We've got a consumer brand that wants a folding GPS camera quadcopter for people who fly on holidays and weekends. They sell it under their name and we build it, 50,000 a year. It has to go into their camera-bag compartment, 260 x 200 x 90 mm, with the propellers still on, and be ready to fly by hand without tools. Keep it under 600 g ready to fly. They want 25 minutes of hover on no more than 60 W, and full thrust of at least twice the weight so that it copes with a breeze. It must charge on their existing 11.1 V chargers.

Video has to stay steady and level through 25° of bank, and the camera should look from 15° above the horizon to straight down. Control and video should reach 500 m in the open. Recording goes to a normal microSD card (15 x 11 x 1 mm). Their accessories plug in with a 4-pin JST SH connector. Card and connector must both be reachable from above without tools. It's for dry weather, 0 to 40 °C, with some dust and the odd bad landing. It doesn't carry anything except its own camera. The brand's safety people want the battery case in a UL 94 V-0 material.

Factory cost should land around 65 dollars with battery, so don't spend on anything the buyer can't see or feel. Our factory is a normal consumer-products one: machine shop, sheet metal and stamping, 3D printing for samples, die casting, plastics and rubber presses, a board assembly line and a finishing shop. Outside suppliers do extrusions, forgings, springs, powder metal, carbon-fibre parts, fasteners, motors, cells and radio modules. Pick whatever suits.

# The design

**What the brief turns into**

1. **Loads.** I work with 500 g, so hover takes 4.9 N, or 1.23 N per rotor. Twice that weight needs 2.45 N each. I set the propeller for 3.2 N at a controller limit of 9,000 rpm. That full lift is the worst flight load on each arm and hinge.

2. **Energy.** 60 W for 25 minutes is 25 Wh. Three 2.85 Ah cells at 11.1 V hold 31.6 Wh, so the flight uses 79%. Two such cells hold only 21 Wh and wouldn't suit the chargers.

**Big rotors that still fit a bag**

3. **Four 208 mm two-blade propellers, driven directly.** Ideal hover power rises as diameter falls: 150 mm propellers need 208/150 = 1.39 times as much, which breaks the 60 W limit. The rotors stand 211 mm apart fore and aft, so 208 mm is nearly the largest that doesn't overlap.

4. **Motors.** Hover needs 0.014 N m at 5,700 rpm, and full speed 0.035 N m. A bought 1806 outrunner of 1,400 rpm/V gives 0.05 N m peak, so no reducer is needed. Its 2 mm shaft runs in two ball bearings. Mechanical hover power is 4 x 0.014 x 597 rad/s = 33 W.

5. **Arms that fold on two levels.** Fixed arms measure 294 x 239 mm over the motor pods, even with the propellers off, and miss the bag. The front and rear pivots are 95 mm apart, and each arm is over 105 mm long, so four arms on one level would collide. The front roots therefore sit at 45 mm above the ground and the rear ones at 14 mm. Rear arms fold forward first; front arms then fold aft above them. The front legs sweep through the place of the open rear arms, which fixes that order.

6. **Folding blades.** Each blade swings on a 3 mm shoulder screw, 8.5 mm from the rotor axis. It flings open in flight and gives way in a strike.

**A hinge that neither droops nor rattles**

7. **Spring and face cams.** Lift at the front motor makes 3.2 N x 0.1135 m = 0.36 N m, or about 0.32 after the arm's own weight. A 62 N spring holds the root against the rim of a 13 mm screw head: 62 x 0.0065 = 0.40 N m, about 25% in hand. An 11 mm head would make 0.34 N m and leave only about 6%, less than springs vary. The upper shell is about 1 mm wider on each side to cover the front heads. The same spring loads a greased acetal cam on a steel seat cam, which lets go at 0.25 N m, five times the motor's peak torque. At the motor that is about 2.2 N of hand force. A separate lock button would add pieces and a step for the user.

8. **Arms in PA6-GF30.** Glass-filled nylon is much stiffer than ABS at the same wall. Each arm is a channel open below, so one core forms it and the wires are laid in. An ABS cover closes it.

**A battery that leaves the roof free**

9. **The pack slides in from the tail.** Loading from above would cut an opening of about 92 x 45 mm in the roof, where the card and accessory sockets belong. A small snap hatch covers those. The satellite receiver hangs under the roof ahead of them.

10. **Latch and case.** Two barbs overlap the shell's catches by 1.3 mm, and the latch travels 1.8 mm. Tub, lid and latch are PC-ABS V0: the latch fills the lid's opening, so in plain ABS it would miss the V-0 rule. The cell stack can swell 2.2 mm before it meets the pressed latch.

**Steady pictures within the cost**

11. **Two driven axes, roll and pitch.** The aircraft turns to aim sideways; a third axis would add a motor, driver and bracket, which the cost aim doesn't allow. The 4.3 g pitch motor sits about 15 mm off the roll axis: 0.0043 x 9.81 x 0.015 = 0.6 mN m, against 4 mN m rated. A 10 g camera 3 mm out of balance needs 0.3 mN m of the pitch motor's 3.

12. **Silicone dampers.** The rotors shake at 5,700/60 = 95 Hz in hover. Four hollow balls should put the gimbal near 45 Hz, an estimate to be tested.

13. **Heat and radio.** The 2 W video module sits against a finned aluminium plate in the open air behind the gimbal. I estimate a 40 K rise in still air. On a 40 °C day that makes 80 °C, which burns fingers, so the flight board holds the module to 1 W while the rotors stand: about 60 °C, to be measured on the fins. Antennas go in the two front legs, away from the main boards and battery.

**Wires through moving hinges**

14. Three phase wires and a lamp pair run in each arm and pass round the hinge cam; the front arms add an antenna lead. The slack that folding frees forms a bow inside the hull. Phase wires are soldered to the driver board, which saves twelve connector contacts. Battery current is about 5 A in hover and 16 A at full speed, through a 30 A blade connector.

**How it is made at 50,000 a year**

- Shells, covers, hatch, bay and camera halves: injection-moulded ABS, walls about 1.2 to 1.3 mm, coloured through so none of them is painted.
- Arms, legs, hubs, hub caps and blades: moulded PA6-GF30. Left and right arms are mirror images.
- Gimbal mount, yoke, lamp lenses and nose strip: moulded PC. Leg feet: moulded TPE. Dampers: compression-moulded silicone. Battery tub, lid and latch: moulded PC-ABS V0. Hinge cams: moulded acetal.
- Seat cams, 200,000 a year: pressed from steel powder, so the grooves need no milling; then drilled and tapped.
- Hinge and blade screws: cold headed with rolled threads. Springs: coiled.
- Heat plate: die-cast A380, painted black. Hollow pitch axle: turned brass.
- Circuit boards: FR4, populated on our own line.
- Bought: motors, cells, camera, radio and satellite modules, connector, bearings, standard screws.

**Order of assembly**

1. Screw the flight and driver boards into the lower shell.
2. Build each arm on the bench with motor, wires, lamp and cover, and close its hinge with screw, spring and cams.
3. Drop the arms in, fit washers and lock nuts, then solder and plug the wires while the boards lie open.
4. Fit the video module on its heat plate.
5. Build and bond the gimbal on the bench, slide it in from the front, and close the slot with the nose strip.
6. Fit the battery bay, plug in the roof's leads, and close the body with six screws from below.
7. Fit belly cover, hatch and propellers. Assemble the pack and slide it in.

For service, blades, hubs and pack come off from outside. The gimbal is changed as a unit.

**Check against the brief**

- Bag, 260 x 200 x 90 mm: met, about 228 x 178 x 81 mm with propellers on. The rear blades set the width, because they must splay out to pass the front hinge housings; without blades it is about 138 mm wide.
- Under 600 g: met on estimate. The working figure is 500 g, and a piece-by-piece budget comes to 537 g. To be weighed.
- 25 minutes at 60 W: power missed on the 537 g budget; to be tested. Hover takes 5 A x 11.1 V = 56 W at 500 g, but about 62 W at 537 g; from a warm pack the energy is enough for both, as 62 W x 25/60 h = 25.8 of 31.6 Wh. At 0 °C the cells give less, so the flight time has to be measured there too. Shells and arms must lose 17 g, for 55.5 x (520/500)^1.5 = 59 W, and still survive bad landings.
- Thrust twice the weight: 12.8/4.9 = 2.6, or 2.4 at 537 g; to be tested.
- Camera: bank met, 30° each way against 25°. Pitch travel is missed outside level hover: it runs from 20° up to 90° down from the body, so a nose more than 5° down loses the view 15° above the horizon, and a raised nose loses straight down. The lower end must gain the tilt flown in a breeze and the upper end that tilt less 5°, with clearances and leads worked out again. Steadiness to be tested.
- MicroSD, accessory connector, access from above, folding by hand: met. The slot is 11.2 mm wide, 1.1 mm high and open at one end for the 15 x 11 x 1 mm card, the socket is a 4-pin JST SH, both lie under the snap hatch's opening of about 24 x 44 mm, and the arms fold at about 2.2 N.
- Existing chargers: the voltage suits. The box needs a lead that ends in a blade plug for this pack, which also wakes the cell monitor. It isn't in the model yet, and we have to ask the brand which plug its chargers have; to be tested.
- 500 m link, dust, bad landings and 0 to 40 °C: to be tested, above all the video module in still air at 40 °C.
- V-0 case: met. Tub, lid and latch are V-0 material, whose grade must hold its rating at 1.2 mm.
- 65 dollars: not costed; a priced parts list has to come before release. Two gimbal axes, unpainted mouldings, pressed cams and soldered phase wires serve it.

Not acceptable yet: the camera's pitch travel, and the weight, which takes hover past 60 W. Which walls of the shells and arms can be thinned, and by how much, has to be worked out and proved in drop tests.

Trade-off I accept: changing an arm needs a soldering iron. Two points stay open. The camera clears the ground by about 5 mm as it swings down, and the gimbal by about 3 mm at full roll, so it wants flat ground; if they strike in the drop tests, the legs and rear feet must be longer. Motors and vents aren't sealed; if dust harms them, the vents need a mesh and the motors shielded bearings. Pulling the battery stays the only hard disconnect, but I don't accept that anyone needs it to stop the motors, as it puts a hand between the rear propellers. The flight board stops them by itself when a blade jams, the aircraft tips over or the link fails after landing, and the driver board does so when the flight board's signals fail. Each of these stops is to be tested.

The model that follows doesn't have the lighter shells and arms, the wider pitch travel or the charging lead yet. We can't release it before they are in and the motor stops are tested.

design.py (build123d, millimetres) builds the pieces and their assembly, and ends with product, the parts list, where each made piece names the folder of its shop programs. Its other words: bodies: what moves as one, the first standing still; joins: how the copies of a body hold; joints: a tree, each at 0 in the pose drawn; stops: copies that meet at the end of a range; followers: pushed along until they touch; springs: their two ends; cables: drawn only; order: each copy with the way it comes from, and how far; show: about six seconds of the product at work; yearly: how many are made in a year; spec: the ratings, loads, sizes and flows of such a product; drives: what moves each axis; tools: tool points with their payload; balances: it walks, flies, swims or balances. Part 1 of 3:

FILE: design.py
import math
from collections import namedtuple
from functools import cache

from build123d import *

# The nose points to -y, and +x is the aircraft's left. Outlines are (x, y) or (x, y, corner radius), counter-clockwise.

# Moulding
WALL, THIN = 1.3, 1.2
DRAFT, SIDE_DRAFT, BOSS_DRAFT = 1.0, 0.6, 2.0  # degrees: as a rule; the tall sides of the body; the arms' bosses
SMALL_PILOT, SMALL_CLEAR, SMALL_BOSS, SMALL_SINK = 1.35, 2.0, 3.8, 3.7  # for 1.7 x 6 tapping screws
SHELL_PILOT, SHELL_CLEAR, SHELL_BOSS, SHELL_SINK = 1.6, 2.3, 4.4, 4.3  # for 2 x 8 tapping screws
SMALL_DEPTH, SHELL_DEPTH, HARD_PILOT = 5.6, 7.4, 1.48  # pilot holes, and the wider one for PC and filled nylon
M2_CLEAR, M2_SINK, M16_CLEAR = 2.3, 4.5, 1.9

# Body: heights
BELLY_Z, LOW_SEAM_Z, HIGH_SEAM_Z, NOSE_SEAM_Z = 10, 24.2, 55.2, 51
FRONT_LUG_Z, FRONT_SEAT_Z, REAR_SEAT_Z = 36.5, 44.8, 13.8
TRAY_Z = FRONT_SEAT_Z - WALL
TAIL_Y, STRIP_END_Y = 71, -72.4
SEAM = [(-140, NOSE_SEAM_Z), (-84, NOSE_SEAM_Z), (-58, HIGH_SEAM_Z), (0, HIGH_SEAM_Z), (5, LOW_SEAM_Z)]  # y, z
TAIL_SILL_Z = 28.2

# Body: the roof, as rows along y
SPINE = [(-96, 52.2, 24, 50.9), (-74, 59.3, 24, 57), (-52, 63.5, 24, 60.9), (-28, 65.6, 23.5, 63), (-4, 66.4, 23, 63.9),
         (24, 66.8, 23, 64.4), (54, 66.4, 23, 64.3), (84, 64.4, 22.8, 62.6)]  # y, crown z, crease x, crease z
CHAMFER_SLOPE = 1.6
WING = [(-97, 50.6, 48.6), (-74, 56.9, 54.4), (-50, 60.1, 57.3), (-25, 60.9, 57.6), (6, 60.4, 57)]  # y, z at x 20, z at x 48
LEDGE = [(-26, 57, 56.6), (-2, 57, 56.6), (9, 61, 45), (38, 61, 45)]
WING_CREASE = [(50, -100), (50, -28.5), (20, 9)]

# Body: half outlines
FLANK = [(32, 22, 12), (27.6, 33, 12)]
UPPER_PLAN = [(0, -93.6, 60), (26.3, -89.2, 20), (40.4, -75.6, 3), (45.2, -47.4, 50), (45.4, -22, 2), (32, 0), *FLANK, (27.6, 80)]
HULL_PLAN = [(29.3, -47, 3), (29.3, -14), (31.5, 0), (32, 8), *FLANK, (27.6, 71, 5), (22.5, 78, 5), (0, 80.8, 60)]
BELLY_HALF, BILGE_SLOPE = 19, 0.96
SHOULDER_PLAN = [(40.7, STRIP_END_Y), (43.1, -55.4), (36.6, -52), (32, -50.9), (29.5, -47.5), (29.5, -14), (31.7, 0), (32.1, 6)]
SHOULDER_ROOM = [(38.8, -75), (41.6, -56.2), (36.2, -53.4), (31.2, -52.2), (27.7, -47.6), (27.7, -44)]
FRONT_LUG = [(25, -70, 1), (42.8, -70, 1.5), (44.6, -52, 30), (44.6, -20, 3), (25, -10)]
FRONT_LUG_POCKETS = [[(26.4, -68.6, 1), (39.4, -68.6, 1), (41.2, -56.4, 1), (36, -53.7), (31, -52.4), (27.5, -48.3), (26.4, -48.3)],
                     [(29.8, -44.5), (43.2, -44.5), (43.2, -20.9, 1.5), (29.8, -14.2, 1)]]
REAR_LUG = [(20, 17.5), (42.6, 41, 3), (44.6, 51, 6), (40.4, 66.5, 3), (20, 72.5)]
REAR_LUG_EDGE_Z, REAR_LUG_TOP_Z, REAR_LUG_BEVEL = 27.6, 32.6, 11
LUG_RIB, LUG_RIB_TOP_Z, LUG_RIB_BEVEL = [(20, 18.3), (31.4, 30.2), (31.4, 68.7), (20, 72)], 35.2, 4.2  # blends the rear lug into the flank
NOSE_EYES, NOSE_EYE_Z, NOSE_EYE_BALL = [(26.3, -95.1), (41, -83.9)], 48, 7  # centres and radius of the round dimples at the strip's corners
FRONT_WIRE_GAP, REAR_WIRE_GAP = (-49, -30), (37, 55)  # y from, to
FOLDED_STOP = 17.4  # along a rear arm

# Body: openings and fastenings
SHELL_SCREWS = [(30, -75, TRAY_Z, 2 * WALL), (35.5, -61, 46.6, 1.4), (32.5, 61.8, 18.6, 1.4)]  # x, y, z of the head's seat, grip
HATCH_PLAN = [(12.2, 2.5, 1), (12.2, 46.2, 1.5), (7.2, 46.2), (5.6, 53.8, 1)]
HATCH_GAP, HATCH_TONGUE, WELL_Z, WELL_SPAN = 0.25, 1.2, 62.1, (6.5, 43)
HATCH_CLIP, HATCH_LEAF, HATCH_LIP, HATCH_LIP_Z = (49, 50.4), 0.85, 0.4, 64.1
LABEL_PLAN, LABEL_DEPTH = [(12.2, -6, 1.5), (12.2, 1.3, 0.5)], 0.3
TONGUE_HALF, TONGUE_Y, CATCH_Y, CATCH_Z = 9, 58, 69, 60.4
GIMBAL_WINDOW, GIMBAL_SLOT = [(13, -68, 2), (13, -49.3, 2)], 9  # the finished gimbal slides in by the slot, which the nose strip closes
BELLY_WINDOW, BELLY_SCREWS = [(11, -34, 3), (11, 36, 3)], [(14, -28), (14, 30)]
REAR_FOOT, REAR_FOOT_D, PAD_H = (11, 56), 7, 2
BELLY_FOOT_Y, BELLY_FOOT_D = -30.5, 6.2  # keeps the camera off the ground when the arms are folded
VENT_L, VENT_W, VENT_PITCH, HULL_VENT_Y = 20, 1.6, 3.6, 54
FLOW_Y, BUTTON_Y, BUTTON_D, BUTTON_GAP, BUTTON_GUARD, SWITCH_TRAVEL = -21, 4, 9, 0.35, 1.3, 0.25
FRONT_CLIP, REAR_CLIP, CLIP_SLOT = (25.2, 5, 22.2), (24.2, 40.6, 21.8), 2  # forks that grip the arms' wires ahead of their solder joints

# Boards and modules
BOARD_Z, BOARD_T, BOARD_W, BOARD_HOLE_EDGE = 18, 1.2, 44, 3.5
FLIGHT_Y, FLIGHT_L = -14, 60
DRIVER_Y, DRIVER_L = 44, 50
SOCKET_H, SIDE_SOCKET_H = 6.3, 2.9  # JST SH with its plug: top entry, side entry
SOCKET_TOP_Z = BOARD_Z + BOARD_T + SOCKET_H
HARNESS_X, HARNESS_Y, BATTERY_PADS, PHASE_PAD_X, PHASE_Y, PHASE_PITCH = -7.6, -21.7, [(10.6, -21.2), (4.6, -21.2)], 20.2, 10.6, 5.6  # on the driver board
FLIGHT_SOCKETS = {"driver": (HARNESS_X, 12.4), "satellite": (-9.4, -22), "video": (9.4, -22), "compass": (1, -29), "extension": (10.6, -29), "battery": (2, -36), "gimbal": (10, -36),
                  "flow": (0, -7), "lamp": (18.4, -26.4), "antenna": (-18.4, -34)}
GPS_Y, GPS_Z, GPS_SIDE, GPS_PITCH = -31, 55.5, 30, 24.6
COMPASS, COMPASS_SIZE = (-16, -84.5), (10, 7, 1.6)  # 70 mm from the battery's leads
VIDEO_Z, VIDEO_SIZE, VIDEO_SHIELD, VIDEO_PITCH = 30.7, (42, 20, 1), (24, 16, 1.8), 30
VIDEO_SOCKETS = {"camera": (-6, 7.6, 12, 3, 1.2), "card": (8, 7, 8, 4.3, 2.9), "flight": (3, 0, 6, 2.9, 4.3), "antenna": (18.4, 6.5, 3, 3, 2.5)}  # x, y, length, width, height
HEAT_PLATE_Y, HEAT_PLATE_SIZE, HEAT_EAR, HEAT_EAR_D = -46.85, (46.6, 23, 1.6), (25, -5.7), 4.6
HEAT_FIN_X, HEAT_FIN_H, HEAT_FIN_ROOT, HEAT_FIN_TIP = (12.8, 17.2, 21.6), 12, 1.9, 1
GIMBAL_BOARD, GIMBAL_BOARD_PITCH, GIMBAL_BOARD_Y, GIMBAL_BOARD_Z = (40, 22, 1), 34, -64, 53.4
PACK_BOARD, PACK_BOARD_Y, TAB, TAB_X = (40, 27, 1.2), -4.3, (5, 0.2), 14.2
GAUGE_SWITCH, GAUGE_SWITCH_H, GAUGE_LAMPS, GAUGE_HOLE = (6, 9.4), 6.5, [(3 * k - 11, 11.4) for k in range(4)], 1.4  # on the battery's board
LAMP_BOARD, LAMP_PEGS, LAMP_PEG_D = (28, 5, 0.8), 23, 1.6
GIMBAL_SOCKETS = {"camera": -14.8, "roll": -5.45, "pitch": 5.45, "supply": 14.8}  # x

# Battery and its bay
PACK_Z, PACK_SPLIT_Z, PACK_TOP_Z, PACK_HALF, PACK_Y = 28.4, 44, 60, 22.5, -12
CELL, CELL_Y = (41, 68, 8), 33  # the stack may swell 2.2 mm before it meets the pressed latch
PACK_SCREWS, GRIP_NOTCH = [(19.3, -8.8), (12.4, 74)], (72.7, 75.6)
LATCH_PAD, LATCH_TRAVEL, LATCH_Z, LATCH_SPRING_Y = [(6.8, 60, 1.5), (6.8, 76.5, 1.5)], 1.8, 57.6, 70
LATCH_PLAY, LATCH_LEG_HALF, LATCH_LEG_Z = 0.15, 4, 51
LATCH_BARB_X, LATCH_SPRING_L, LATCH_SPRING_D, LATCH_WIRE = 14, 8.4, 4, 0.4
BAY_Y, BAY_Z, BAY_HALF, BAY_SCREWS, BAY_FOOT_Z = -18.4, 27, 24.1, [(27.2, 14), (14, 73)], 25.4
PLUG_SIZE, PLUG_Y, PLUG_PITCH, CONNECTOR_BLADES = (22, 6.6, 6), -15.5, 28, [2.5 * k - 8.75 for k in range(8)]  # wake, three of plus, three of minus, data
PACK_BOARD_Z = PACK_Z + THIN + PACK_BOARD[1] / 2
PACK_SOCKET_Z = PACK_SPLIT_Z - PACK_BOARD_Z
TAB_Z = [PACK_Z + THIN + (k + 0.5) * CELL[2] for k in range(3)]

# Arms: x runs from the pivot outward, +y is the side that folds against the body, z = 0 is the root's underside
Arm = namedtuple("Arm", "pivot heading fold length offset top bottom rim step skew ramp wide screws")
FRONT = Arm((37, -44.5, FRONT_SEAT_Z + 0.2), -30, 113.5, 113.5, -5, 12.8, 0, 13, 35, -55, 7, 10, (42, 88))
REAR = Arm((36, 50.5, REAR_SEAT_Z + 0.2), 28, 110.5, 108.5, -4.5, 8.4, -3, 6.5, 25, 0, 4, 6.3, (34, 72))
ROOT_R, ROOT_H, NECK_HALF = 7, 10, 6.3
POD_R, CUP_R, CUP_DEPTH, POD_SEAT = 14, 12.6, 5, 10.5
COVER_START, COVER_SINK, REAR_LAMP_X, BOWL_DEPTH = 9, 1.6, 53, 4.4
POD_SCREW, POD_SCREW_Z = (8.2, 60), -5.8  # radius and angle in a rear pod, and the head's seat
LEG_TURN, LEG_PLAN, LEG_ROOM = -28, [(5, -7.2, 2.5), (16, -7.2), (16, 7.2), (5, 7.2, 2.5)], [(6.5, -5.4, 1.5), (12.2, -5.4, 2.4), (12.2, 5.4, 2.4), (6.5, 5.4, 1.5)]
LEG_L, LEG_BOWL, LEG_FOOT_H, LEG_FOOT_GRIP = 43, 3.4, 2, 0.15
LENS_BAR, LENS_FLANGE, LENS_STAND = (25.6, 1.8, 1.5), (28, 4.6, 1), 1.2

# Arm hinges. The spring's 62 N holds the root against the rim of the screw's head: 0.40 N m, where full lift less the arm's weight makes 0.32.
# The greased cams let go at 0.25 N m, five times the motor's peak torque.
PIVOT_D, PIVOT_PLAY, PIVOT_HEAD, PIVOT_THREAD = 4, 0.14, (13, 1.5), 9.8
SEAT_GAP, SEAT_T, HEAD_GAP, NUT_ROOM, NUT_COLLAR_Z, WASHER_T = 0.2, 1.8, 0.05, 9.6, 6.5, 0.5  # for an ISO 7089 M3 washer, and an ISO 10511 M3 nut with its driver
SEAT_CAM_R, SEAT_CAM_T, SEAT_CAM_FLATS, SEAT_CAM_PLAY, SEAT_BOSS, HEAD_SOCKET = 6.1, 3, 10.4, 0.08, 14.6, PIVOT_HEAD[0] + 0.4
SEAT_CAM_HUB = (5.4, SEAT_T - 0.1)  # the nut draws up to it, and so cannot crush the shell
PIVOT_SHOULDER, NUT_SEAT_Z = HEAD_GAP + ROOT_H + SEAT_GAP, -SEAT_GAP - SEAT_CAM_T - SEAT_T
CAM_R, CAM_T, CAM_SKIRT, KEY_T, KEY_X, KEY_PLAY = 5.5, 1.2, (7.2, 9, 7.5), 1.8, 3.65, 0.2  # the skirt's bore, diameter and height
TOOTH_SPAN, TOOTH_H, TOOTH_TIP, TOOTH_FLANK = (2.8, 5), 1.1, 10, 21  # radii, height, and the degrees that tip and flank take
GROOVE_TURN, DETENT_PAST, CAM_LIFT = 123, 5, 0.29  # the grooves lie some degrees past each stop, so that the teeth stay on their flanks
SEAT_CAM_TURN, CAM_Z = 90 - DETENT_PAST + GROOVE_TURN / 2, CAM_LIFT - SEAT_GAP
HINGE_SPRING_D, HINGE_WIRE = 7, 1.1
HINGE_SPRING_L = ROOT_H - THIN - CAM_T - CAM_Z
ROOT_WINDOW, ROOT_WINDOW_Z = (2.7, 150), 7.6  # from this x of the neck's wall round to this angle, short of the heel

# Rotors: z = 0 is the motor's foot, or the hub's underside
BELL_R, MOTOR_H, MOTOR_PCD, BELL_HOLES = 11.9, 16, 12, 13.4
STATOR_R, STATOR_Z, STATOR_H, STATOR_TOOTH, SLOTS, POLES = 9, 6, 6, 1.5, 12, 14  # 1806 stator
MOTOR_BEARING, MOTOR_BEARING_Z = (2, 5, 2.5), (1, 9.8)
HUB_PITCH, HUB_W, HUB_DECK, HUB_POST, HUB_EAR = 17, 9, 5.6, 9, 2
INSERT_HOLE, INSERT_L = 2.96, 3  # for a heat-set M2 insert
CAP_T, CAP_W, BLADE_PLAY = 3, 10, 0.1
EYE_R, EYE_H, SHOULDER_D, BLADE_HEAD = 4.2, 3.2, 3, (5.4, 1.4)
BLADE = [(1.5, 3.4, -3.4, 1.6, 1.6, 2.9), (5.5, 4, -4.6, 1.7, 1.4, 2.6), (12, 8, -11.6, 2.3, -2.4, 2), (20, 11, -14.4, 2.8, -4.4, 1.7), (30, 11.4, -12.8, 2.8, -3.4, 1.5),
         (44, 9.2, -10, 2.5, -1.3, 1.3), (60, 7, -7.7, 2.3, 0, 1.2), (78, 5.2, -5.7, 2.1, 0.7, 1.1), (95.5, 3.5, -3.9, 2, 1.2, 1)]  # x, y of the leading and trailing edge, their z, thickness
CAMBER, BLADE_RANGE = 0.035, (-126, 110)  # the blade folds until it meets the hub
BLADE_EDGE, BLADE_NOSE = 0.5, 0.2  # the thinnest trailing edge that fills, and the land where the mould parts on the round nose
AEROFOIL = [(0.05, 0.3, 0.55), (0.45, 1.85, 0.35), (0.8, 1.1, 0.65), (1, 0, 0.5)]  # control points from the trailing edge: shares of the chord, the camber and the thickness
ROTOR_ANGLE = {"front left": 62, "front right": 125, "rear left": 132, "rear right": 43}

# Gimbal: its pieces are built about the point where the two axes cross
GIMBAL, CAMERA_TILT = (0, -80, 22), 8
BARREL_R, BARREL_IN, BARREL_OUT, BARREL_CAP = 10, 12.2, 20.6, 1.4
BRIDGE_Y, BRIDGE_T, YOKE_HALF = 13, 2.2, 6.5
LEAD_FORK_X, LEAD_FORK_Z, LEAD_SLOT = 1.8, 9.2, 1.1  # grips the leads near the roll axis
ROLL_MOTOR_D, ROLL_MOTOR_L, ROLL_PCD = 17, 9.8, 9
PITCH_FLANGE_X, PITCH_FLANGE_D, PITCH_FLANGE_T, PITCH_ROTOR_D, PITCH_SHAFT_D, PITCH_FLAT = 17, 17.2, 1.2, 14, 3, 1
GLUE_PLAY = 0.12  # in the moulded seats of the pitch axis, which are bonded with epoxy once it is in line
BARREL_BORE = PITCH_FLANGE_D + GLUE_PLAY
AXLE_BEARING, AXLE_BORE, AXLE_SEAT_X, CAMERA_HUB_X = (5, 8, 2.5), 3.8, 13, 8.4  # MR85
AXLE_D = AXLE_BEARING[0] - 0.03
CAMERA_PLAN = [(11.7, -10, 4.5), (11.7, 10, 4.5)]
CAMERA_NOSE, CAMERA_TAIL = [(0, 0), (6.5, 0.2), (14.6, 2.5), (15.5, 3.3)], [(0, 0), (-4, 0.15), (-8, 2.2), (-9.3, 3.9)]  # z, inset
LENS_D, SENSOR_Z, CAMERA_SCREW_Y, CAMERA_HUB = 10, -3.5, 6.6, 4
MOUNT_Z, MOUNT_T, MOUNT_PLAN, MOUNT_HALF = 50.5, 1.4, [(22.6, -79.6, 3.6), (22.6, -51, 3.6)], 8
DAMPERS, DAMPER_NECK, DAMPER_D, DAMPER_WALL = [(19, -76), (19, -55.5)], 4.4, 7.2, 0.6

LOW = (Align.CENTER, Align.CENTER, Align.MIN)
HIGH = (Align.CENTER, Align.CENTER, Align.MAX)
CUT, KEEP = Mode.SUBTRACT, Mode.INTERSECT


# Shapes that the mouldings share

def tan(degrees):
    return math.tan(math.radians(degrees))


def both(half):
    """A whole outline from its half at +x."""
    return [*half, *((-c[0], *c[1:]) for c in reversed(half) if c[0])]


def pairs(spots):
    return [(side * s[0], *s[1:]) for s in spots for side in (1, -1)]


def oblong(x0, x1, y0, y1, *radius):
    return [(x0, y0, *radius), (x1, y0, *radius), (x1, y1, *radius), (x0, y1, *radius)]


def polar(radius, degrees, x=0.0, y=0.0):
    return x + radius * math.cos(math.radians(degrees)), y + radius * math.sin(math.radians(degrees))


def outline(corners, z=0.0, inset=0.0):
    """The outline at height z, moved inward by inset, with its corners rounded."""
    points, ends, edges = [Vector(c[0], c[1], z) for c in corners], [], []
    for i, corner in enumerate(corners):
        a, b = (points[i] - points[i - 1]).normalized(), (points[(i + 1) % len(points)] - points[i]).normalized()
        left_a, left_b, turn = Vector(-a.Y, a.X), Vector(-b.Y, b.X), math.atan2(a.cross(b).Z, a.dot(b))
        tip, hand = points[i] + (left_a + left_b) * (inset / (1 + a.dot(b))), math.copysign(1, turn)
        if len(corner) < 3:
            ends.append((tip,))
            continue
        radius = max(corner[2] - hand * inset, 0.3)
        run = radius * math.tan(abs(turn) / 2)
        centre = tip - a * run + left_a * (hand * radius)
        ends.append((tip - a * run, centre + (tip - centre).normalized() * radius, tip + b * run))
    for here, there in zip(ends, ends[1:] + ends[:1]):
        edges += [Edge.make_three_point_arc(*here)] if len(here) == 3 else []
        edges.append(Edge.make_line(here[-1], there[0]))
    return Wire(edges)


def tower(corners, *levels):
    """A solid through the outline at several (z, inset)."""
    return Solid.make_loft([outline(corners, *level) for level in sorted(levels)], ruled=True)


def drafted(corners, z0, z1, inset=0.0, draft=DRAFT):
    """An extrusion from z0 that narrows toward z1; with a negative draft it widens."""
    return tower(corners, (z0, inset), (z1, inset + abs(z1 - z0) * tan(draft)))


def plate(corners, z0, z1, inset=0.0):
    return Solid.extrude(Face(outline(corners, z0, inset)), (0, 0, z1 - z0))


def rod(x, y, z0, z1, d, draft=0.0):
    """A round of diameter d at z0 that narrows toward z1; with a negative draft it widens."""
    base, length = Plane((x, y, z0), x_dir=(1, 0, 0), z_dir=(0, 0, z1 - z0)), abs(z1 - z0)
    return Solid.make_cone(d / 2, d / 2 - length * tan(draft), length, base) if draft else Solid.make_cylinder(d / 2, length, base)


def along_x(points, x0=-100.0, x1=100.0):
    """A profile of (y, z), drawn from x0 to x1."""
    return Solid.extrude(Face(Wire.make_polygon([(x0, y, z) for y, z in points])), (x1 - x0, 0, 0))


def along_y(points, y0=-150.0, y1=150.0):
    """A profile of (x, z), drawn from y0 to y1."""
    return Solid.extrude(Face(Wire.make_polygon([(x, y0, z) for x, z in points])), (0, y1 - y0, 0))


def bore_y(x, z, y0, y1, d):
    return Solid.make_cylinder(d / 2, y1 - y0, Plane((x, y0, z), z_dir=(0, 1, 0)))


def lathed(points, at=Plane.XY):
    """A profile of (radius, height), turned about the plane's normal."""
    return at * Solid.revolve(Face(Wire.make_polygon([(r, 0, z) for r, z in points])), 360, Axis.Z)


def under(line, floor=-60.0):
    """A profile that holds all below a line."""
    return [*line, (line[-1][0], floor), (line[0][0], floor)]


def mirrored(*solids):
    return [*solids, *(s.mirror(Plane.YZ) for s in solids)]


def other_hand(part):
    with BuildPart() as twin:
        add(part)
        mirror(about=Plane.XZ, mode=Mode.REPLACE)
    return twin.part


def arm_spot(arm, x, y, z=0.0):
    """Where a point of a left arm lies in the body."""
    across = polar(y, arm.heading + (90 if arm is FRONT else -90))
    return *polar(x, arm.heading, arm.pivot[0] + across[0], arm.pivot[1] + across[1]), arm.pivot[2] + z


def board_holes(y, length):
    return pairs([(BOARD_W / 2 - BOARD_HOLE_EDGE, y + end * (length / 2 - BOARD_HOLE_EDGE)) for end in (-1, 1)])


GPS_HOLES = pairs([(GPS_PITCH / 2, GPS_Y + end * GPS_PITCH / 2) for end in (-1, 1)])
MAIN_BOARD_HOLES = board_holes(FLIGHT_Y, FLIGHT_L) + board_holes(DRIVER_Y, DRIVER_L)
AT_HEAT_PLATE = Pos(0, HEAT_PLATE_Y, VIDEO_Z) * Rot(90, 0, 0)
AT_PACK_BOARD = Pos(0, PACK_BOARD_Y, PACK_BOARD_Z) * Rot(90, 0, 0)


# Upper shell

@cache
def spine(inset=0.0):
    """The crowned back with its two chamfers."""
    sections = []
    for y, crown, x, z in SPINE:
        x, z, crown = x - 0.5 * inset, z - 1.03 * inset, crown - 1.03 * inset
        foot = x + 16 / CHAMFER_SLOPE
        sides = Wire.make_polygon([(x, y, z), (foot, y, z - 16), (foot, y, 15), (-foot, y, 15), (-foot, y, z - 16), (-x, y, z)], close=False)
        sections.append(Wire([Edge.make_three_point_arc((-x, y, z), (0, y, crown), (x, y, z)), *sides.edges()]))
    return Solid.make_loft(sections)


def shoulder(rows, inset, ruled=False):
    sections = [Wire.make_polygon([(x, y, z) for x, z in both([(48, 16), (48, outer - 1.05 * inset), (20, inner - 1.05 * inset)])]) for y, inner, outer in rows]
    return Solid.make_loft(sections, ruled=ruled)


def tail_cut():
    """All behind the seam at the battery's cap."""
    return along_x([(TAIL_Y + 0.25, 20), (150, 20), (150, 80), (TAIL_Y + 0.25 - 60 * tan(SIDE_DRAFT), 80)])


def below_seam():
    return along_x(under([*SEAM, (140, LOW_SEAM_Z)]))


@cache
def upper_form(inset=0.0):
    """The upper shell's skin, or the room that lies so far inside it."""
    foot = LOW_SEAM_Z - 2 - inset
    lean = (foot - LOW_SEAM_Z) * tan(SIDE_DRAFT)
    with BuildPart() as form:
        add(shoulder(WING, inset))
        add(drafted(both(WING_CREASE), 50, 70, inset, 10), mode=KEEP)
        add([spine(inset), shoulder(LEDGE, inset, ruled=True)])
        add(drafted(both(UPPER_PLAN), foot, 70, inset + lean, SIDE_DRAFT), mode=KEEP)
        add(tower(both([c[:2] for c in REAR_LUG]), (foot, inset - 0.05), (REAR_LUG_EDGE_Z - 0.7 * inset, inset + 0.1), (REAR_LUG_TOP_Z - inset, REAR_LUG_BEVEL + 0.3 * inset)))
        add(tower(both(LUG_RIB), (LOW_SEAM_Z + 1, inset), (REAR_LUG_TOP_Z - 0.4 - 0.5 * inset, inset + 0.2), (LUG_RIB_TOP_Z - inset, LUG_RIB_BEVEL + 0.4 * inset)))
    return form.part


def hatch_opening():
    return drafted(both(HATCH_PLAN), WELL_Z, 68, 0.08, -DRAFT)


def tongue_notch():
    return plate(both([(TONGUE_HALF + 0.3, TONGUE_Y - 0.3, 2.3), (TONGUE_HALF + 0.3, 90)]), 62, 70)


def make_upper_shell():
    with BuildPart() as inner:
        add(drafted(oblong(-HATCH_PLAN[0][0] - THIN, HATCH_PLAN[0][0] + THIN, *WELL_SPAN), WELL_Z - WALL, 70, 0, -BOSS_DRAFT))  # the well under the hatch
        for x, y, seat, grip in pairs(SHELL_SCREWS):
            add(rod(x, y, seat + grip, 60 if y < 0 else 33, SHELL_BOSS, -DRAFT))
        for x, y, z in pairs([FRONT.pivot, REAR.pivot]):  # sockets for the hinge screws' heads
            add(rod(x, y, z + ROOT_H, z + 19.5, HEAD_SOCKET + 2 * THIN, -DRAFT) - rod(x, y, z + ROOT_H, z + 20, HEAD_SOCKET, DRAFT))
        add([rod(x, y, GPS_Z + 1, 70, SMALL_BOSS, -DRAFT) for x, y in GPS_HOLES])
        add(mirrored(drafted(oblong(17.5, 18.5, PACK_Y + 4, 60), PACK_TOP_Z + 0.3, 70, 0, -DRAFT)))  # guides over the battery
        add(mirrored(along_x([(CATCH_Y, CATCH_Z), (75, CATCH_Z), (75, 70), (CATCH_Y - 0.15, 70)], TONGUE_HALF + 2, 17)))  # the latch's catches
    with BuildPart() as room:
        add(upper_form(WALL))
        add(inner.part, mode=CUT)
    with BuildPart() as label:
        add(plate(both(LABEL_PLAN), 64, 70))
        add(spine(LABEL_DEPTH), mode=CUT)
    with BuildPart() as hanging:  # the bosses reach below the seam
        add([rod(x, y, seat + grip, seat + grip + SHELL_DEPTH, SHELL_BOSS, -DRAFT) for x, y, seat, grip in pairs(SHELL_SCREWS)])
    with BuildPart() as shell:
        add(upper_form())
        add([below_seam(), tail_cut()], mode=CUT)
        add(room.part, mode=CUT)
        add(hanging.part)
        add([hatch_opening(), tongue_notch(), label.part], mode=CUT)
        add([rod(x, y, seat + grip, seat + grip + SHELL_DEPTH - (grip > 2), SHELL_PILOT) for x, y, seat, grip in pairs(SHELL_SCREWS)], mode=CUT)
        add([rod(x, y, z + ROOT_H, z + ROOT_H + PIVOT_HEAD[1] + 0.2, HEAD_SOCKET, DRAFT) for x, y, z in pairs([FRONT.pivot])], mode=CUT)
        add([rod(x, y, GPS_Z, GPS_Z + 1 + SMALL_DEPTH, SMALL_PILOT) for x, y in GPS_HOLES], mode=CUT)
    return shell.part


def gimbal_slot(inset=0.0):
    return plate(oblong(-GIMBAL_SLOT, GIMBAL_SLOT, -100, GIMBAL_WINDOW[0][1] + 0.1), TRAY_Z - 1, FRONT_SEAT_Z + 1, inset)


def make_nose_strip():
    with BuildPart() as strip:
        add(drafted(both(UPPER_PLAN), TRAY_Z, 56, 0.2, SIDE_DRAFT))
        add(drafted(both(UPPER_PLAN), TRAY_Z, 56, 1.7, -SIDE_DRAFT), mode=CUT)
        add(along_x([(y, z - 0.05) for y, z in SEAM[:2]] + [(STRIP_END_Y - 0.3, 52.8), (STRIP_END_Y - 0.1, TRAY_Z), (SEAM[0][0], TRAY_Z)]), mode=KEEP)
        x, y = SHELL_SCREWS[0][:2]
        with BuildSketch(Plane.XY.offset(FRONT_SEAT_Z)):  # ears for the two nose screws
            with Locations(*[Location((side * (x + 1.5), y - 1.5), -side * 45) for side in (1, -1)]):
                SlotCenterToCenter(4.2, 6)
            with Locations(*[Location((side * (x + 3.2), y - 3.2), -side * 45) for side in (1, -1)]):
                Rectangle(4.4, 6)
            with Locations(*pairs([(x, y)])):
                Circle(SHELL_CLEAR / 2, mode=CUT)
        extrude(amount=WALL)
        add(gimbal_slot(0.15) & plate(both(UPPER_PLAN), TRAY_Z, FRONT_SEAT_Z, 1))
        with Locations(*[(x, y, NOSE_EYE_Z) for x, y in pairs(NOSE_EYES)]):
            Sphere(NOSE_EYE_BALL, rotation=(0, 0, -90), mode=CUT)
    return strip.part


def make_extension_hatch():
    half, front, back = HATCH_PLAN[0][0] - HATCH_GAP, HATCH_PLAN[0][1] + HATCH_GAP, HATCH_PLAN[1][1] - HATCH_GAP
    tongue, lip = front - HATCH_TONGUE, HATCH_PLAN[3][1] + HATCH_LIP
    (near, far), edge = HATCH_CLIP, HATCH_PLAN[3][1]  # a stiff sunk neck, then a U with its lip close behind the bend
    clip = [(back - 1.15, 68), (back - 1.05, 63.6), (near - HATCH_LEAF - 0.05, 63.6), (near - HATCH_LEAF, 61.3), (near - 0.15, 60.6), (far + 0.15, 60.6), (far + HATCH_LEAF, 61.3), (far + HATCH_LEAF + 0.05, 62.3),
            (lip - 0.55, 62.6), (lip, HATCH_LIP_Z), (edge - 0.15, 65.05), (edge - 0.9, 65.2), (edge - 1, 68), (far + 0.1, 68), (far, 61.8), (far - 0.3, 60.6 + HATCH_LEAF), (near + 0.3, 60.6 + HATCH_LEAF),
            (near, 61.8), (near - 0.05, 64.9), (back + 0.05, 64.9), (back, 68)]
    with BuildPart() as hatch:
        add(plate(oblong(-half, half, front, back, 1.2), 64, 70))
        add(spine(THIN), mode=CUT)
        add(along_x(clip, -5, 5))
        add(mirrored(drafted(oblong(half - 1.6, half - 0.6, WELL_SPAN[0] + 1, WELL_SPAN[1] - 1), WELL_Z, 68, 0, -DRAFT)))  # runners that stand in the well
        add(mirrored(along_x([(tongue, 63.9), (front, 63.5), (front + 2, 63.5), (front + 2.1, 68), (front, 68), (front, 64.8), (tongue, 64.8)], 4, 8)))  # tongues
        add(spine(), mode=KEEP)
    return hatch.part


# Lower shell

def lower_parting():
    """All below the line where the lower shell is widest."""
    step = SEAM[4][0] * (HIGH_SEAM_Z - FRONT_SEAT_Z) / (HIGH_SEAM_Z - LOW_SEAM_Z)
    return along_x(under([(-140, FRONT_SEAT_Z), (step, FRONT_SEAT_Z), SEAM[4], (TAIL_Y + 0.3, LOW_SEAM_Z), (TAIL_Y + 0.6, TAIL_SILL_Z), (140, TAIL_SILL_Z)]))


def hull_form(inset=0.0):
    floor, half = BELLY_Z + inset, BELLY_HALF - 0.4 * inset
    with BuildPart() as hull:
        add(drafted(both(HULL_PLAN), floor, 57, inset + (LOW_SEAM_Z - floor) * tan(SIDE_DRAFT), -SIDE_DRAFT))
        add(along_y(both([(half, floor), (half + 25, floor + 25 * BILGE_SLOPE), (half + 25, 60)])), mode=KEEP)
        add(tower(both([c[:2] for c in REAR_LUG]), (floor, inset + 1.2 - 0.6 * inset), (floor + 1.6, inset + 0.2), (LOW_SEAM_Z + inset, inset)))
        add([rod(x, y, PAD_H + inset, floor + 0.5, REAR_FOOT_D - 2 * inset, -5) for x, y in pairs([REAR_FOOT])])
    return hull.part


@cache
def lower_form():
    """The lower shell's skin, up to its widest line."""
    with BuildPart() as tray:
        add(plate(both(UPPER_PLAN), TRAY_Z, FRONT_SEAT_Z, 1.8))
        add(plate(oblong(-50, 50, -100, -45.8), 40, 50), mode=KEEP)
    with BuildPart() as form:
        add([hull_form(), tray.part, plate(both([SHOULDER_PLAN[0], (41.2, -68)]), TRAY_Z, FRONT_SEAT_Z)])
        add(mirrored(tower(FRONT_LUG, (FRONT_LUG_Z, 0.7), (FRONT_LUG_Z + 0.8, 0.15), (FRONT_SEAT_Z, 0))))
        collar = [(0, NUT_COLLAR_Z), (NUT_ROOM / 2 + THIN, NUT_COLLAR_Z), (NUT_ROOM / 2 + WALL, BELLY_Z - 1), (ROOT_R - 0.1, BELLY_Z), (ROOT_R - 0.1, BELLY_Z + 0.5), (0, BELLY_Z + 0.5)]
        add([Pos(x, y) * lathed(collar) for x, y, z in pairs([REAR.pivot])])  # round the rear hinges' nuts
        add(lower_parting(), mode=KEEP)
    return form.part


def seat_cam_blank(play=0.0):
    """A disc with two flats, under z = 0."""
    return rod(0, 0, 0, -SEAT_CAM_T, 2 * (SEAT_CAM_R + play)) & plate(oblong(-SEAT_CAM_FLATS / 2, SEAT_CAM_FLATS / 2, -9, 9), -5, 1, -play)


def heat_plate_seat():
    """The heat plate's flat seat on the front wall, the window for the video module, two pilot holes and the pockets that core their lugs."""
    (wide, high, _), (x, y), (long, tall, _), r = HEAT_PLATE_SIZE, HEAT_EAR, VIDEO_SIZE, HEAT_EAR_D / 2 + 0.2
    seat = [(x + r, -high / 2 - 0.1), (x + r, y + r), (wide / 2 + 0.2, y + r), (wide / 2 + 0.2, high / 2 + 0.1)]
    rooms = [plate(both(seat), 0, 70), plate(oblong(-long / 2, long / 2, -tall / 2, tall / 2, 2), -2, 1, -0.3), *(rod(side * x, y, 1, 0.4 - SMALL_DEPTH, SMALL_PILOT) for side in (1, -1))]
    pocket = drafted([(x - 0.7, y - 7.2, 0.4), (x + 2.2, y - 4.4, 0.6), (x + 2.2, y - 2.4, 0.6), (x - 0.7, y - 2.4, 0.6)], 1, 1 - SMALL_DEPTH)
    return [AT_HEAT_PLATE * room for room in (*rooms, *mirrored(pocket))]


def lower_recesses():
    """What is sunk into the lower shell from below."""
    sunk = [rod(x, y, seat, 5, SHELL_SINK, -DRAFT) for x, y, seat, grip in pairs(SHELL_SCREWS[1:])]
    sunk += [rod(x, y, z + NUT_SEAT_Z, z - 10, room, -DRAFT) for x, y, z, room in pairs([(*FRONT.pivot, SEAT_BOSS - 2 * WALL), (*REAR.pivot, NUT_ROOM)])]
    return sunk + mirrored(*[Location(FRONT.pivot, turn) * drafted(oblong(3, reach, -1.4, 1.4, 0.6), NUT_SEAT_Z, -10, 0, -DRAFT) for turn, reach in ((216, 8), (300, 9.6))])


def wire_forks():
    (fx, fy, fz), (rx, ry, rz), half = FRONT_CLIP, REAR_CLIP, CLIP_SLOT / 2
    front = drafted(oblong(fx - 2.6, 32, fy - 0.6, fy + 0.6), LOW_SEAM_Z - 0.4, BELLY_Z, 0, -SIDE_DRAFT) - drafted(oblong(fx - half, fx + half, fy - 2, fy + 2), fz - 1.3, 30, 0, -SIDE_DRAFT)
    rear = drafted(oblong(rx - 0.6, rx + 0.6, ry - 3, ry + 3), LOW_SEAM_Z - 0.4, BELLY_Z, 0, -SIDE_DRAFT) - drafted(oblong(rx - 2, rx + 2, ry - half, ry + half), rz - 2.8, 30, 0, -SIDE_DRAFT)
    return [fork & hull_form(0.4) for fork in (front, rear)]


REAR_STOP = arm_spot(REAR, 3, -NECK_HALF - 0.5)[:2], arm_spot(REAR, 11, -NECK_HALF)[:2]


def rear_slot():
    """The left rear arm's slot: open to the front, with a stop wall behind and the hull's wall beside it."""
    wall_x = HULL_PLAN[-3][0]
    return drafted([(wall_x, 25.3), (50, 25.3), arm_spot(REAR, 20, -NECK_HALF)[:2], *REAR_STOP[::-1], (wall_x, 57)], REAR_SEAT_Z, 30, 0, -SIDE_DRAFT)


def make_lower_shell():
    wall_x = HULL_PLAN[-3][0]
    with BuildPart() as shoulders:
        add(drafted(both(SHOULDER_PLAN), FRONT_SEAT_Z, 56, 0, SIDE_DRAFT))
        add(drafted(both(SHOULDER_ROOM), FRONT_SEAT_Z, 57, 0, -SIDE_DRAFT), mode=CUT)
        add(below_seam(), mode=KEEP)
    with BuildPart() as shell:
        add([lower_form(), shoulders.part])
        add(hull_form(WALL), mode=CUT)
        add(mirrored(*[drafted(pocket, FRONT_LUG_Z + WALL, 50, 0.1, -SIDE_DRAFT) for pocket in FRONT_LUG_POCKETS]), mode=CUT)
        stop_wall = [(wall_x - 1, 57.3), *REAR_STOP, arm_spot(REAR, 10.2, -NECK_HALF - 1.6)[:2], arm_spot(REAR, 2.6, -NECK_HALF - 2.1)[:2], (wall_x - 1, 58.8)]
        add(mirrored(drafted(stop_wall, BELLY_Z + 1, LOW_SEAM_Z, 0, SIDE_DRAFT) & hull_form(0.4)))
        add(mirrored(rear_slot(), drafted(oblong(20, wall_x + 1, *REAR_WIRE_GAP), 17, 30, 0, -3)), mode=CUT)
        add(mirrored(*[drafted(oblong(wall_x - 1.5, wall_x, *span), BELLY_Z + 1, LOW_SEAM_Z, 0, SIDE_DRAFT) & hull_form(0.4) for span in ((25.5, REAR_WIRE_GAP[0]), (REAR_WIRE_GAP[1], 58))]))
        add(mirrored(drafted(oblong(26, 31, *FRONT_WIRE_GAP), 47, 60, 0, -3)), mode=CUT)
        # A buttress that stops each rear arm when it is folded
        folded = REAR._replace(heading=REAR.heading - REAR.fold)
        buttress = [arm_spot(folded, FOLDED_STOP + along, NECK_HALF + across)[:2] for along, across in ((0.9, 5), (0.9, -0.08), (-0.9, -0.08), (-0.9, 5))]
        add(mirrored(drafted(buttress, BELLY_Z + 1, LOW_SEAM_Z - 2, 0, DRAFT)))
        # Hinge bosses, each with a keyed pocket for its seat cam
        for arm, floor, way in ((FRONT, FRONT_LUG_Z + 1, 1), (REAR, BELLY_Z + 1, -1)):
            x, y, z = arm.pivot
            add(mirrored(rod(x, y, z - SEAT_GAP, floor, SEAT_BOSS, -DRAFT)))
            if arm is REAR:  # a web to the stop wall
                add(mirrored(drafted(oblong(x - 3, x + 1.6, y + SEAT_BOSS / 2 - 1, y + SEAT_BOSS / 2 + 1), z - SEAT_GAP, floor)))
            add(mirrored(Location((x, y, z - SEAT_GAP), arm.heading + way * SEAT_CAM_TURN) * seat_cam_blank(SEAT_CAM_PLAY), rod(x, y, z, z - 6, SEAT_CAM_HUB[0] + 2 * SEAT_CAM_PLAY)), mode=CUT)
        add(mirrored(*wire_forks()))
        # Posts and bosses
        posts = [(*p, BOARD_Z) for p in MAIN_BOARD_HOLES] + [(*p, BAY_FOOT_Z) for p in pairs(BAY_SCREWS)] + [(*p, BELLY_Z + SMALL_DEPTH) for p in pairs(BELLY_SCREWS)]
        for x, y, top in posts:
            add(rod(x, y, top, BELLY_Z, SMALL_BOSS, -DRAFT) & plate(oblong(-40, 40, -60, 90), BELLY_Z + 0.5, 30) & along_y(both([(BELLY_HALF, BELLY_Z + 0.6), (BELLY_HALF + 25, BELLY_Z + 0.6 + 25 * BILGE_SLOPE)])))
        add([rod(x, y, top, top - SMALL_DEPTH + 0.2 * (top == BAY_FOOT_Z), SMALL_PILOT) for x, y, top in posts], mode=CUT)
        for (x, y, seat, grip), floor in zip(SHELL_SCREWS[1:], (FRONT_LUG_Z + 1, BELLY_Z + 1)):
            add(mirrored(rod(x, y, seat + grip, floor, SHELL_SINK + 2.2, -DRAFT)))
        prop = drafted(oblong(BAY_HALF - 1.4, BAY_HALF - 0.2, PACK_Y, PACK_Y + 4), BAY_Z, BELLY_Z + 1, 0, -SIDE_DRAFT)  # under the bay's front corners
        lug = drafted(oblong(HEAT_EAR[0] - SMALL_BOSS / 2, 28.4, HEAT_PLATE_Y + 0.4, HEAT_PLATE_Y + SMALL_DEPTH + 0.6), VIDEO_Z + HEAT_EAR[1] + SMALL_BOSS / 2, BELLY_Z + 1, 0, -SIDE_DRAFT)  # for the heat plate's screws
        add(mirrored(prop & hull_form(0.4), lug & hull_form(0.4)))
        add([*lower_recesses(), *heat_plate_seat(), gimbal_slot()], mode=CUT)
        add([rod(x, y, seat - 1, seat + grip + 1, SHELL_CLEAR) for x, y, seat, grip in pairs(SHELL_SCREWS)], mode=CUT)
        add([plate(both(GIMBAL_WINDOW), 42, 46), plate(both(BELLY_WINDOW), 9, 12), *(rod(x, y, 42, 46, DAMPER_NECK) for x, y in pairs(DAMPERS))], mode=CUT)
        with BuildSketch(Plane.XY.offset(BELLY_Z)):  # vents under the driver board
            with Locations((0, HULL_VENT_Y)):
                with GridLocations(VENT_PITCH, 0, 3, 1):
                    SlotOverall(VENT_L, VENT_W, rotation=90)
        extrude(amount=WALL, mode=CUT)
    return shell.part


# Arms and legs

def arm_plan(arm):
    end = arm.length - 4
    flare = [(end, 6), (end - 9, arm.wide), (44, arm.wide), (30, NECK_HALF)] if arm.wide > NECK_HALF else [(end, NECK_HALF)]
    return [(0, -NECK_HALF), (end, -NECK_HALF), *flare, (0, NECK_HALF)]


def below_arm(arm, lift=0.0):
    """All below the arm's lower edge."""
    step = [(arm.step - 2, lift), (arm.step + 2, arm.bottom + lift)] if arm.bottom else []
    return along_y(under([(-80, lift), *step, (220, arm.bottom + lift)]))


def motor_holes(arm):
    turn = LEG_TURN if arm is FRONT else 0
    return [polar(MOTOR_PCD / 2, turn + a, arm.length, arm.offset) for a in (0, 120, 240)]


def pod_screw():
    return polar(*POD_SCREW, REAR.length, REAR.offset)


def pivot_bore(top):
    """With its lead-in."""
    r = (PIVOT_D + PIVOT_PLAY) / 2
    return lathed([(0, top - 2), (r, top - 2), (r, top - 0.3), (r + 0.3, top), (0, top)])


def arm_form(arm, inset=0.0):
    """The arm's skin with its root and pod, or the room that lies so far inside it."""
    foot, drop, end = arm.bottom - inset, 1.05 * inset, arm.length
    with BuildPart() as form:
        add(drafted(arm_plan(arm), foot, 20, inset))
        add(Location((arm.step, 0), arm.skew) * along_y(under([(-150, ROOT_H - inset), (0, ROOT_H - inset), (arm.ramp, arm.top - drop), (150, arm.top - drop)])), mode=KEEP)
        add(along_y(under([(-20, 19), (end - 37, 19), (end - 13, arm.rim - 0.6 - drop), (end + 20, arm.rim - 0.6 - drop)])), mode=KEEP)
        if inset:
            add(rod(end, arm.offset, arm.rim - CUP_DEPTH - 1.1 * inset, 20, 2 * (CUP_R + inset), -DRAFT), mode=CUT)
        else:
            for edge, way in ((-NECK_HALF, 1), (arm.wide, -1)):  # broken upper edges
                add(along_x([(edge - way, arm.top - 1.5), (edge + 1.8 * way, arm.top + 1), (edge - way, arm.top + 1)], arm.step + arm.ramp if arm is REAR else 0, end), mode=CUT)
        add(rod(0, 0, foot, ROOT_H - inset, 2 * (ROOT_R - inset), DRAFT))
        add(rod(end, arm.offset, foot, arm.rim - (CUP_DEPTH + 1.1 * inset if inset else 0), 2 * (POD_R - inset), DRAFT))
    return form.part


def window_turn(arm):
    return LEG_TURN if arm is FRONT else -19


def arm_windows(arm):
    """The wires' ways out of the root and out of the pod's cup."""
    (x, turn), inner, outer = ROOT_WINDOW, NECK_HALF - THIN - 0.2, NECK_HALF + 0.1
    neck_end = [(x + 1.5, 3), (x + 1.5, inner), (x, inner, 0.65), (x, outer, 0.65), (x + 1.5, outer), (x + 1.5, 9)]
    heel_end = [polar(9.5, turn - 25), polar(9, turn + 15), polar(ROOT_R + 0.15, turn + 15), (*polar(ROOT_R + 0.15, turn), 0.6), (*polar(CAM_R + 0.1, turn), 0.6), polar(CAM_R + 0.1, turn + 15), polar(4, turn + 15)]
    root = drafted(neck_end + heel_end, -1, ROOT_WINDOW_Z, 0, 3)  # both edges are round
    cup = Location((arm.length, arm.offset), window_turn(arm)) * drafted(oblong(-15.5, -6, -2.2, 2.2), arm.bottom - 1, arm.rim - 2.1, 0, 3)
    return [root, cup]


def build_arm(arm):
    floor, middle = arm.rim - CUP_DEPTH, (arm.wide - NECK_HALF) / 2
    with BuildPart() as body:
        add(arm_form(arm))
        add([below_arm(arm), arm_form(arm, THIN)], mode=CUT)
        add(rod(arm.length, arm.offset, floor, arm.rim + 1, 2 * CUP_R - 0.2, -DRAFT), mode=CUT)
        add(arm_windows(arm), mode=CUT)
        keys = [oblong(KEY_X, COVER_START - 1, -KEY_T / 2, KEY_T / 2), oblong(0.5 - ROOT_R, -KEY_X, -KEY_T / 2, KEY_T / 2), oblong(COVER_START - 2.4, COVER_START - 1, 0.6 - NECK_HALF, 0)]
        add([drafted(key, ROOT_H - 0.5, 0, 0, SIDE_DRAFT) for key in keys])  # two ribs that key the cam, and a tie to the wall
        add([pivot_bore(ROOT_H), rod(arm.length, arm.offset, floor - 3, floor + 1, 4)], mode=CUT)
        for k, (x, y) in enumerate(motor_holes(arm)):  # in front, two of these screws also hold the leg
            reach = POD_SEAT - THIN * (k > 0 and arm is FRONT)
            add(rod(x, y, arm.rim - reach, floor - 0.5, SHELL_BOSS, -BOSS_DRAFT))
            add(rod(x, y, floor, arm.rim - reach, M2_CLEAR - 0.1, -DRAFT), mode=CUT)
        if arm is REAR:
            add(rod(*pod_screw(), POD_SCREW_Z + THIN, floor - 0.5, SMALL_BOSS - 0.3, -BOSS_DRAFT))
            add(rod(*pod_screw(), POD_SCREW_Z + THIN, floor - 0.8, HARD_PILOT + 0.04, SIDE_DRAFT), mode=CUT)
        for x in arm.screws:
            seat, roof = arm.bottom + COVER_SINK + THIN, arm.top - THIN - 2 * (x < 44 and arm is FRONT)
            add(rod(x, middle, seat, roof + 0.6, SMALL_BOSS - 0.3, -BOSS_DRAFT))
            add(rod(x, middle, seat, roof - 0.1, HARD_PILOT + 0.04, SIDE_DRAFT), mode=CUT)
    return body.part


@cache
def make_front_left_arm():
    return build_arm(FRONT)


def make_front_right_arm():
    return other_hand(make_front_left_arm())


@cache
def make_rear_right_arm():
    return build_arm(REAR)


def make_rear_left_arm():
    return other_hand(make_rear_right_arm())


def bowl(x, y, top, depth, inset=0.0):
    """The rounded underside of a pod."""
    with BuildPart() as dish:
        add(rod(x, y, top + inset, top - depth + inset, 2 * (POD_R - inset) + 0.1 * inset, 3))
        fillet(dish.edges().sort_by(Axis.Z)[0], 2.8 - inset)
    return dish.part


def rear_cover_form(inset=0.0):
    """The bowl under a rear pod, with the ramp that leads to it."""
    end, top, deep = REAR.length, REAR.bottom, REAR.bottom - BOWL_DEPTH + inset
    with BuildPart() as form:
        add(drafted(oblong(end - 30, end - 4, -NECK_HALF, NECK_HALF), top + inset, deep - 1, inset, 3))
        add(along_y([(end - 27 + 2 * inset, top), (end - 19 + 0.25 * inset, deep), (end, deep), (end, top + 2), (end - 27 + 2 * inset, top + 2)]), mode=KEEP)
        add(bowl(end, REAR.offset, top, BOWL_DEPTH, inset))
    return form.part


def cover_sinks(arm):
    sunk = [rod(x, (arm.wide - NECK_HALF) / 2, arm.bottom + COVER_SINK, arm.bottom - 2, SMALL_SINK, -DRAFT) for x in arm.screws]
    return sunk + ([rod(*pod_screw(), POD_SCREW_Z, -12, SMALL_SINK, -DRAFT)] if arm is REAR else [])


def build_arm_cover(arm):
    """Closes the arm's channel from below."""
    middle = (arm.wide - NECK_HALF) / 2
    with BuildPart() as cover:
        add(plate(arm_plan(arm), -5, 5, THIN + 0.2))
        add(plate(oblong(COVER_START, 200, -20, 20), -6, 6) & below_arm(arm, THIN), mode=KEEP)
        add([below_arm(arm), rod(arm.length, arm.offset, -8, 8, 2 * POD_R + 0.2)], mode=CUT)
        if arm is REAR:
            add(rear_cover_form())
            add(rear_cover_form(THIN), mode=CUT)
            add(rod(*pod_screw(), POD_SCREW_Z + THIN, arm.bottom - BOWL_DEPTH + 0.5, SMALL_SINK + 2.2, -DRAFT))
            add(rod(*pod_screw(), -10, 0, SMALL_CLEAR), mode=CUT)
            with Locations((REAR_LAMP_X, 0, arm.bottom)):
                Box(LENS_BAR[0] + 0.2, LENS_BAR[1] + 0.2, 5, mode=CUT)
        add([rod(x, middle, arm.bottom + COVER_SINK + THIN, arm.bottom + 0.5, SMALL_SINK + 2.2, -DRAFT) for x in arm.screws])
        add([*cover_sinks(arm), *(rod(x, middle, -5, 5, SMALL_CLEAR) for x in arm.screws)], mode=CUT)
    return cover.part


@cache
def make_front_left_arm_cover():
    return build_arm_cover(FRONT)


def make_front_right_arm_cover():
    return other_hand(make_front_left_arm_cover())


@cache
def make_rear_right_arm_cover():
    return build_arm_cover(REAR)


def make_rear_left_arm_cover():
    return other_hand(make_rear_right_arm_cover())


LEG_SCREWS = [polar(MOTOR_PCD / 2, a) for a in (120, 240)]
LEG_SEAT = FRONT.rim - POD_SEAT


def leg_form():
    """z = 0 is the pod's lower edge, and +x points outward."""
    with BuildPart() as form:
        add(drafted(LEG_PLAN, 0, -LEG_L, 0, 1.4))
        add(rod(0, 0, 0, -LEG_L, 2 * POD_R + 0.1, DRAFT), mode=KEEP)
        fillet([e for e in form.edges() if e.geom_type != GeomType.CIRCLE and e.length > 40 and e.center().X > 10], 1.6)
        add(bowl(0, 0, 0, LEG_BOWL))
    return form.part


def leg_sinks():
    return [rod(x, y, LEG_SEAT, -6, M2_SINK, -DRAFT) for x, y in LEG_SCREWS]


def lamp_slit():
    return drafted(oblong(11, 15, -LENS_BAR[1] / 2 - 0.1, LENS_BAR[1] / 2 + 0.1), -LENS_BAR[0] - 0.2, 1, 0, -SIDE_DRAFT)

def make_leg():
    with BuildPart() as leg:
        add(leg_form())
        add([bowl(0, 0, 0, LEG_BOWL, WALL), drafted(LEG_ROOM, 0, -LEG_L - 1)], mode=CUT)
        add(lamp_slit(), mode=CUT)
        add([rod(x, y, LEG_SEAT + THIN, 0.5 - LEG_BOWL, M2_SINK + 2.2, -DRAFT) for x, y in LEG_SCREWS])
        add([drafted(oblong(-9.8, 9.8, *sorted((side * 6, side * 7.3))), LEG_SEAT + THIN, 0.5 - LEG_BOWL, 0, -DRAFT) for side in (1, -1)])  # ribs from the leg's walls across the bowl
        add([*leg_sinks(), *(rod(x, y, 0, 5, M2_CLEAR) for x, y in LEG_SCREWS)], mode=CUT)
    return leg.part


def make_leg_foot():
    inset = LEG_L * tan(DRAFT)
    with BuildPart() as foot:
        add(tower(oblong(6.1, 12.9, -6, 6, 2.6), (0, 0), (0.6 - LEG_FOOT_H, 0.1), (-LEG_FOOT_H, 0.6)))
        add(tower(LEG_ROOM, (0, inset - LEG_FOOT_GRIP), (2.4, inset - LEG_FOOT_GRIP), (3.2, inset + 0.4)))  # plug, which the leg's taper locks
        add(drafted(LEG_ROOM, 3.2, 0, inset + 1.4), mode=CUT)
    return foot.part


def make_lamp_lens():
    """z = 0 lies on the inside of the wall, and the bar shines toward -z."""
    with BuildPart() as lens:
        Box(*LENS_BAR, align=HIGH)
        Box(*LENS_FLANGE, align=LOW)
        with GridLocations(LAMP_PEGS, 0, 2, 1):
            Cylinder(1.3, LENS_FLANGE[2] + LENS_STAND, align=LOW)
            Cylinder(LAMP_PEG_D / 2 - 0.15, LENS_FLANGE[2] + LENS_STAND + LAMP_BOARD[2], align=LOW)
    return lens.part


def cam_tooth(depth, inner, outer):
    """A tooth or groove along +x, under z = 0. Its flanks lie on radii, and so bear over their whole width."""
    tip, foot = tan(TOOTH_TIP / 2), tan(TOOTH_TIP / 2 + TOOTH_FLANK)
    section = both([(foot + (foot - tip) * z / TOOTH_H, z) for z in (-depth, 0.1)])
    wedge = Solid.make_loft([Wire.make_polygon([(x, x * share, z) for share, z in section]) for x in (inner - 0.6, outer + 0.5)], ruled=True)
    return wedge & lathed([(inner, -2), (outer, -2), (outer, 1), (inner, 1)])


def make_hinge_cam():
    """It slides on two opposite ribs of the arm's root, and its skirt keeps the wires off the spring."""
    (bore, outer, high), half = CAM_SKIRT, (KEY_T + KEY_PLAY) / 2
    with BuildPart() as cam:
        Cylinder(CAM_R, CAM_T, align=LOW)
        add([Rot(0, 0, turn) * cam_tooth(TOOTH_H, *TOOTH_SPAN) for turn in (90, 270)])
        add(rod(0, 0, CAM_T, high, outer, SIDE_DRAFT) - rod(0, 0, CAM_T, high, bore, -SIDE_DRAFT))
        add([pivot_bore(CAM_T), *mirrored(drafted(oblong(KEY_X - 0.35, 8, -half, half), high, -0.1, 0, SIDE_DRAFT))], mode=CUT)
    return cam.part


def make_seat_cam():
    """The hinge's fixed cam, tapped M3, with a pair of grooves for each end of the fold."""
    with BuildPart() as cam:
        add([seat_cam_blank(), rod(0, 0, -SEAT_CAM_T, -SEAT_CAM_T - SEAT_CAM_HUB[1], SEAT_CAM_HUB[0])])
        groove = cam_tooth(TOOTH_H + 0.05, TOOTH_SPAN[0] - 0.2, SEAT_CAM_R + 0.5)
        add([Rot(0, 0, side * GROOVE_TURN / 2 + turn) * groove for side in (1, -1) for turn in (0, 180)], mode=CUT)
        Cylinder(HINGE_PIVOT.size / 2, SEAT_CAM_T + SEAT_T, align=HIGH, mode=CUT)
    return cam.part


def coil(outer, wire, length):
    with BuildPart() as spring:
        Cylinder(outer / 2, length, align=LOW)
        Cylinder(outer / 2 - wire, length, align=LOW, mode=CUT)
    return spring.part


def make_hinge_spring():
    return coil(HINGE_SPRING_D, HINGE_WIRE, HINGE_SPRING_L)


def make_latch_spring():
    return coil(LATCH_SPRING_D, LATCH_WIRE, LATCH_SPRING_L)


# Propellers

def blade_rows(steps=2):
    """The blade's rows, with more between them on a smooth curve."""
    rows = [BLADE[0], *BLADE, BLADE[-1]]
    rows[0], rows[-1] = [2 * a - b for a, b in zip(BLADE[0], BLADE[1])], [2 * a - b for a, b in zip(BLADE[-1], BLADE[-2])]
    spline = lambda p, q, r, s, t: q + t * (r - p) / 2 + t * t * (p - 2.5 * q + 2 * r - s / 2) + t ** 3 * (1.5 * (q - r) + (s - p) / 2)
    return [[spline(*v, k / steps) for v in zip(*rows[i:i + 4])] for i in range(len(BLADE) - 1) for k in range(steps)] + [BLADE[-1]]


def blade_line(row, side):
    """The control points of a section's upper face (1), lower face (-1) or camber line (0), from the trailing edge to the nose."""
    x, lead, trail, lead_z, trail_z, thick = row
    root = max(0, 1 - (x - BLADE[0][0]) / 9)
    rise = CAMBER * (lead - trail) * (1 - root) ** 2
    points = [(0, 0, BLADE_EDGE / 2), *((along, camber, share * thick) for along, camber, share in AEROFOIL), (1, 0, BLADE_NOSE / 2)]
    return [(x, trail + along * (lead - trail), trail_z + along * (lead_z - trail_z) + camber * rise + side * (half + root * (0.45 * thick - half))) for along, camber, half in points]


@cache
def make_blade_ccw():
    sections = []
    for row in blade_rows():
        top, bottom = blade_line(row, 1), blade_line(row, -1)
        sections.append(Wire([Edge.make_bezier(*top), Edge.make_line(top[-1], bottom[-1]), Edge.make_bezier(*bottom[::-1]), Edge.make_line(bottom[0], top[0])]))
    with BuildPart() as blade:
        add(Solid.make_loft(sections))
        Cylinder(EYE_R, EYE_H, align=LOW)
        Cylinder(SHOULDER_D / 2 + 0.06, EYE_H, align=LOW, mode=CUT)
    return blade.part


def make_blade_cw():
    return other_hand(make_blade_ccw())


HUB_EARS = [(-9.4, 0), (9.4, 0), (9.4, HUB_EAR), (HUB_W / 2 + 0.15, HUB_EAR), (HUB_W / 2, HUB_DECK - 1.8), (-HUB_W / 2, HUB_DECK - 1.8), (-HUB_W / 2 - 0.15, HUB_EAR), (-9.4, HUB_EAR)]
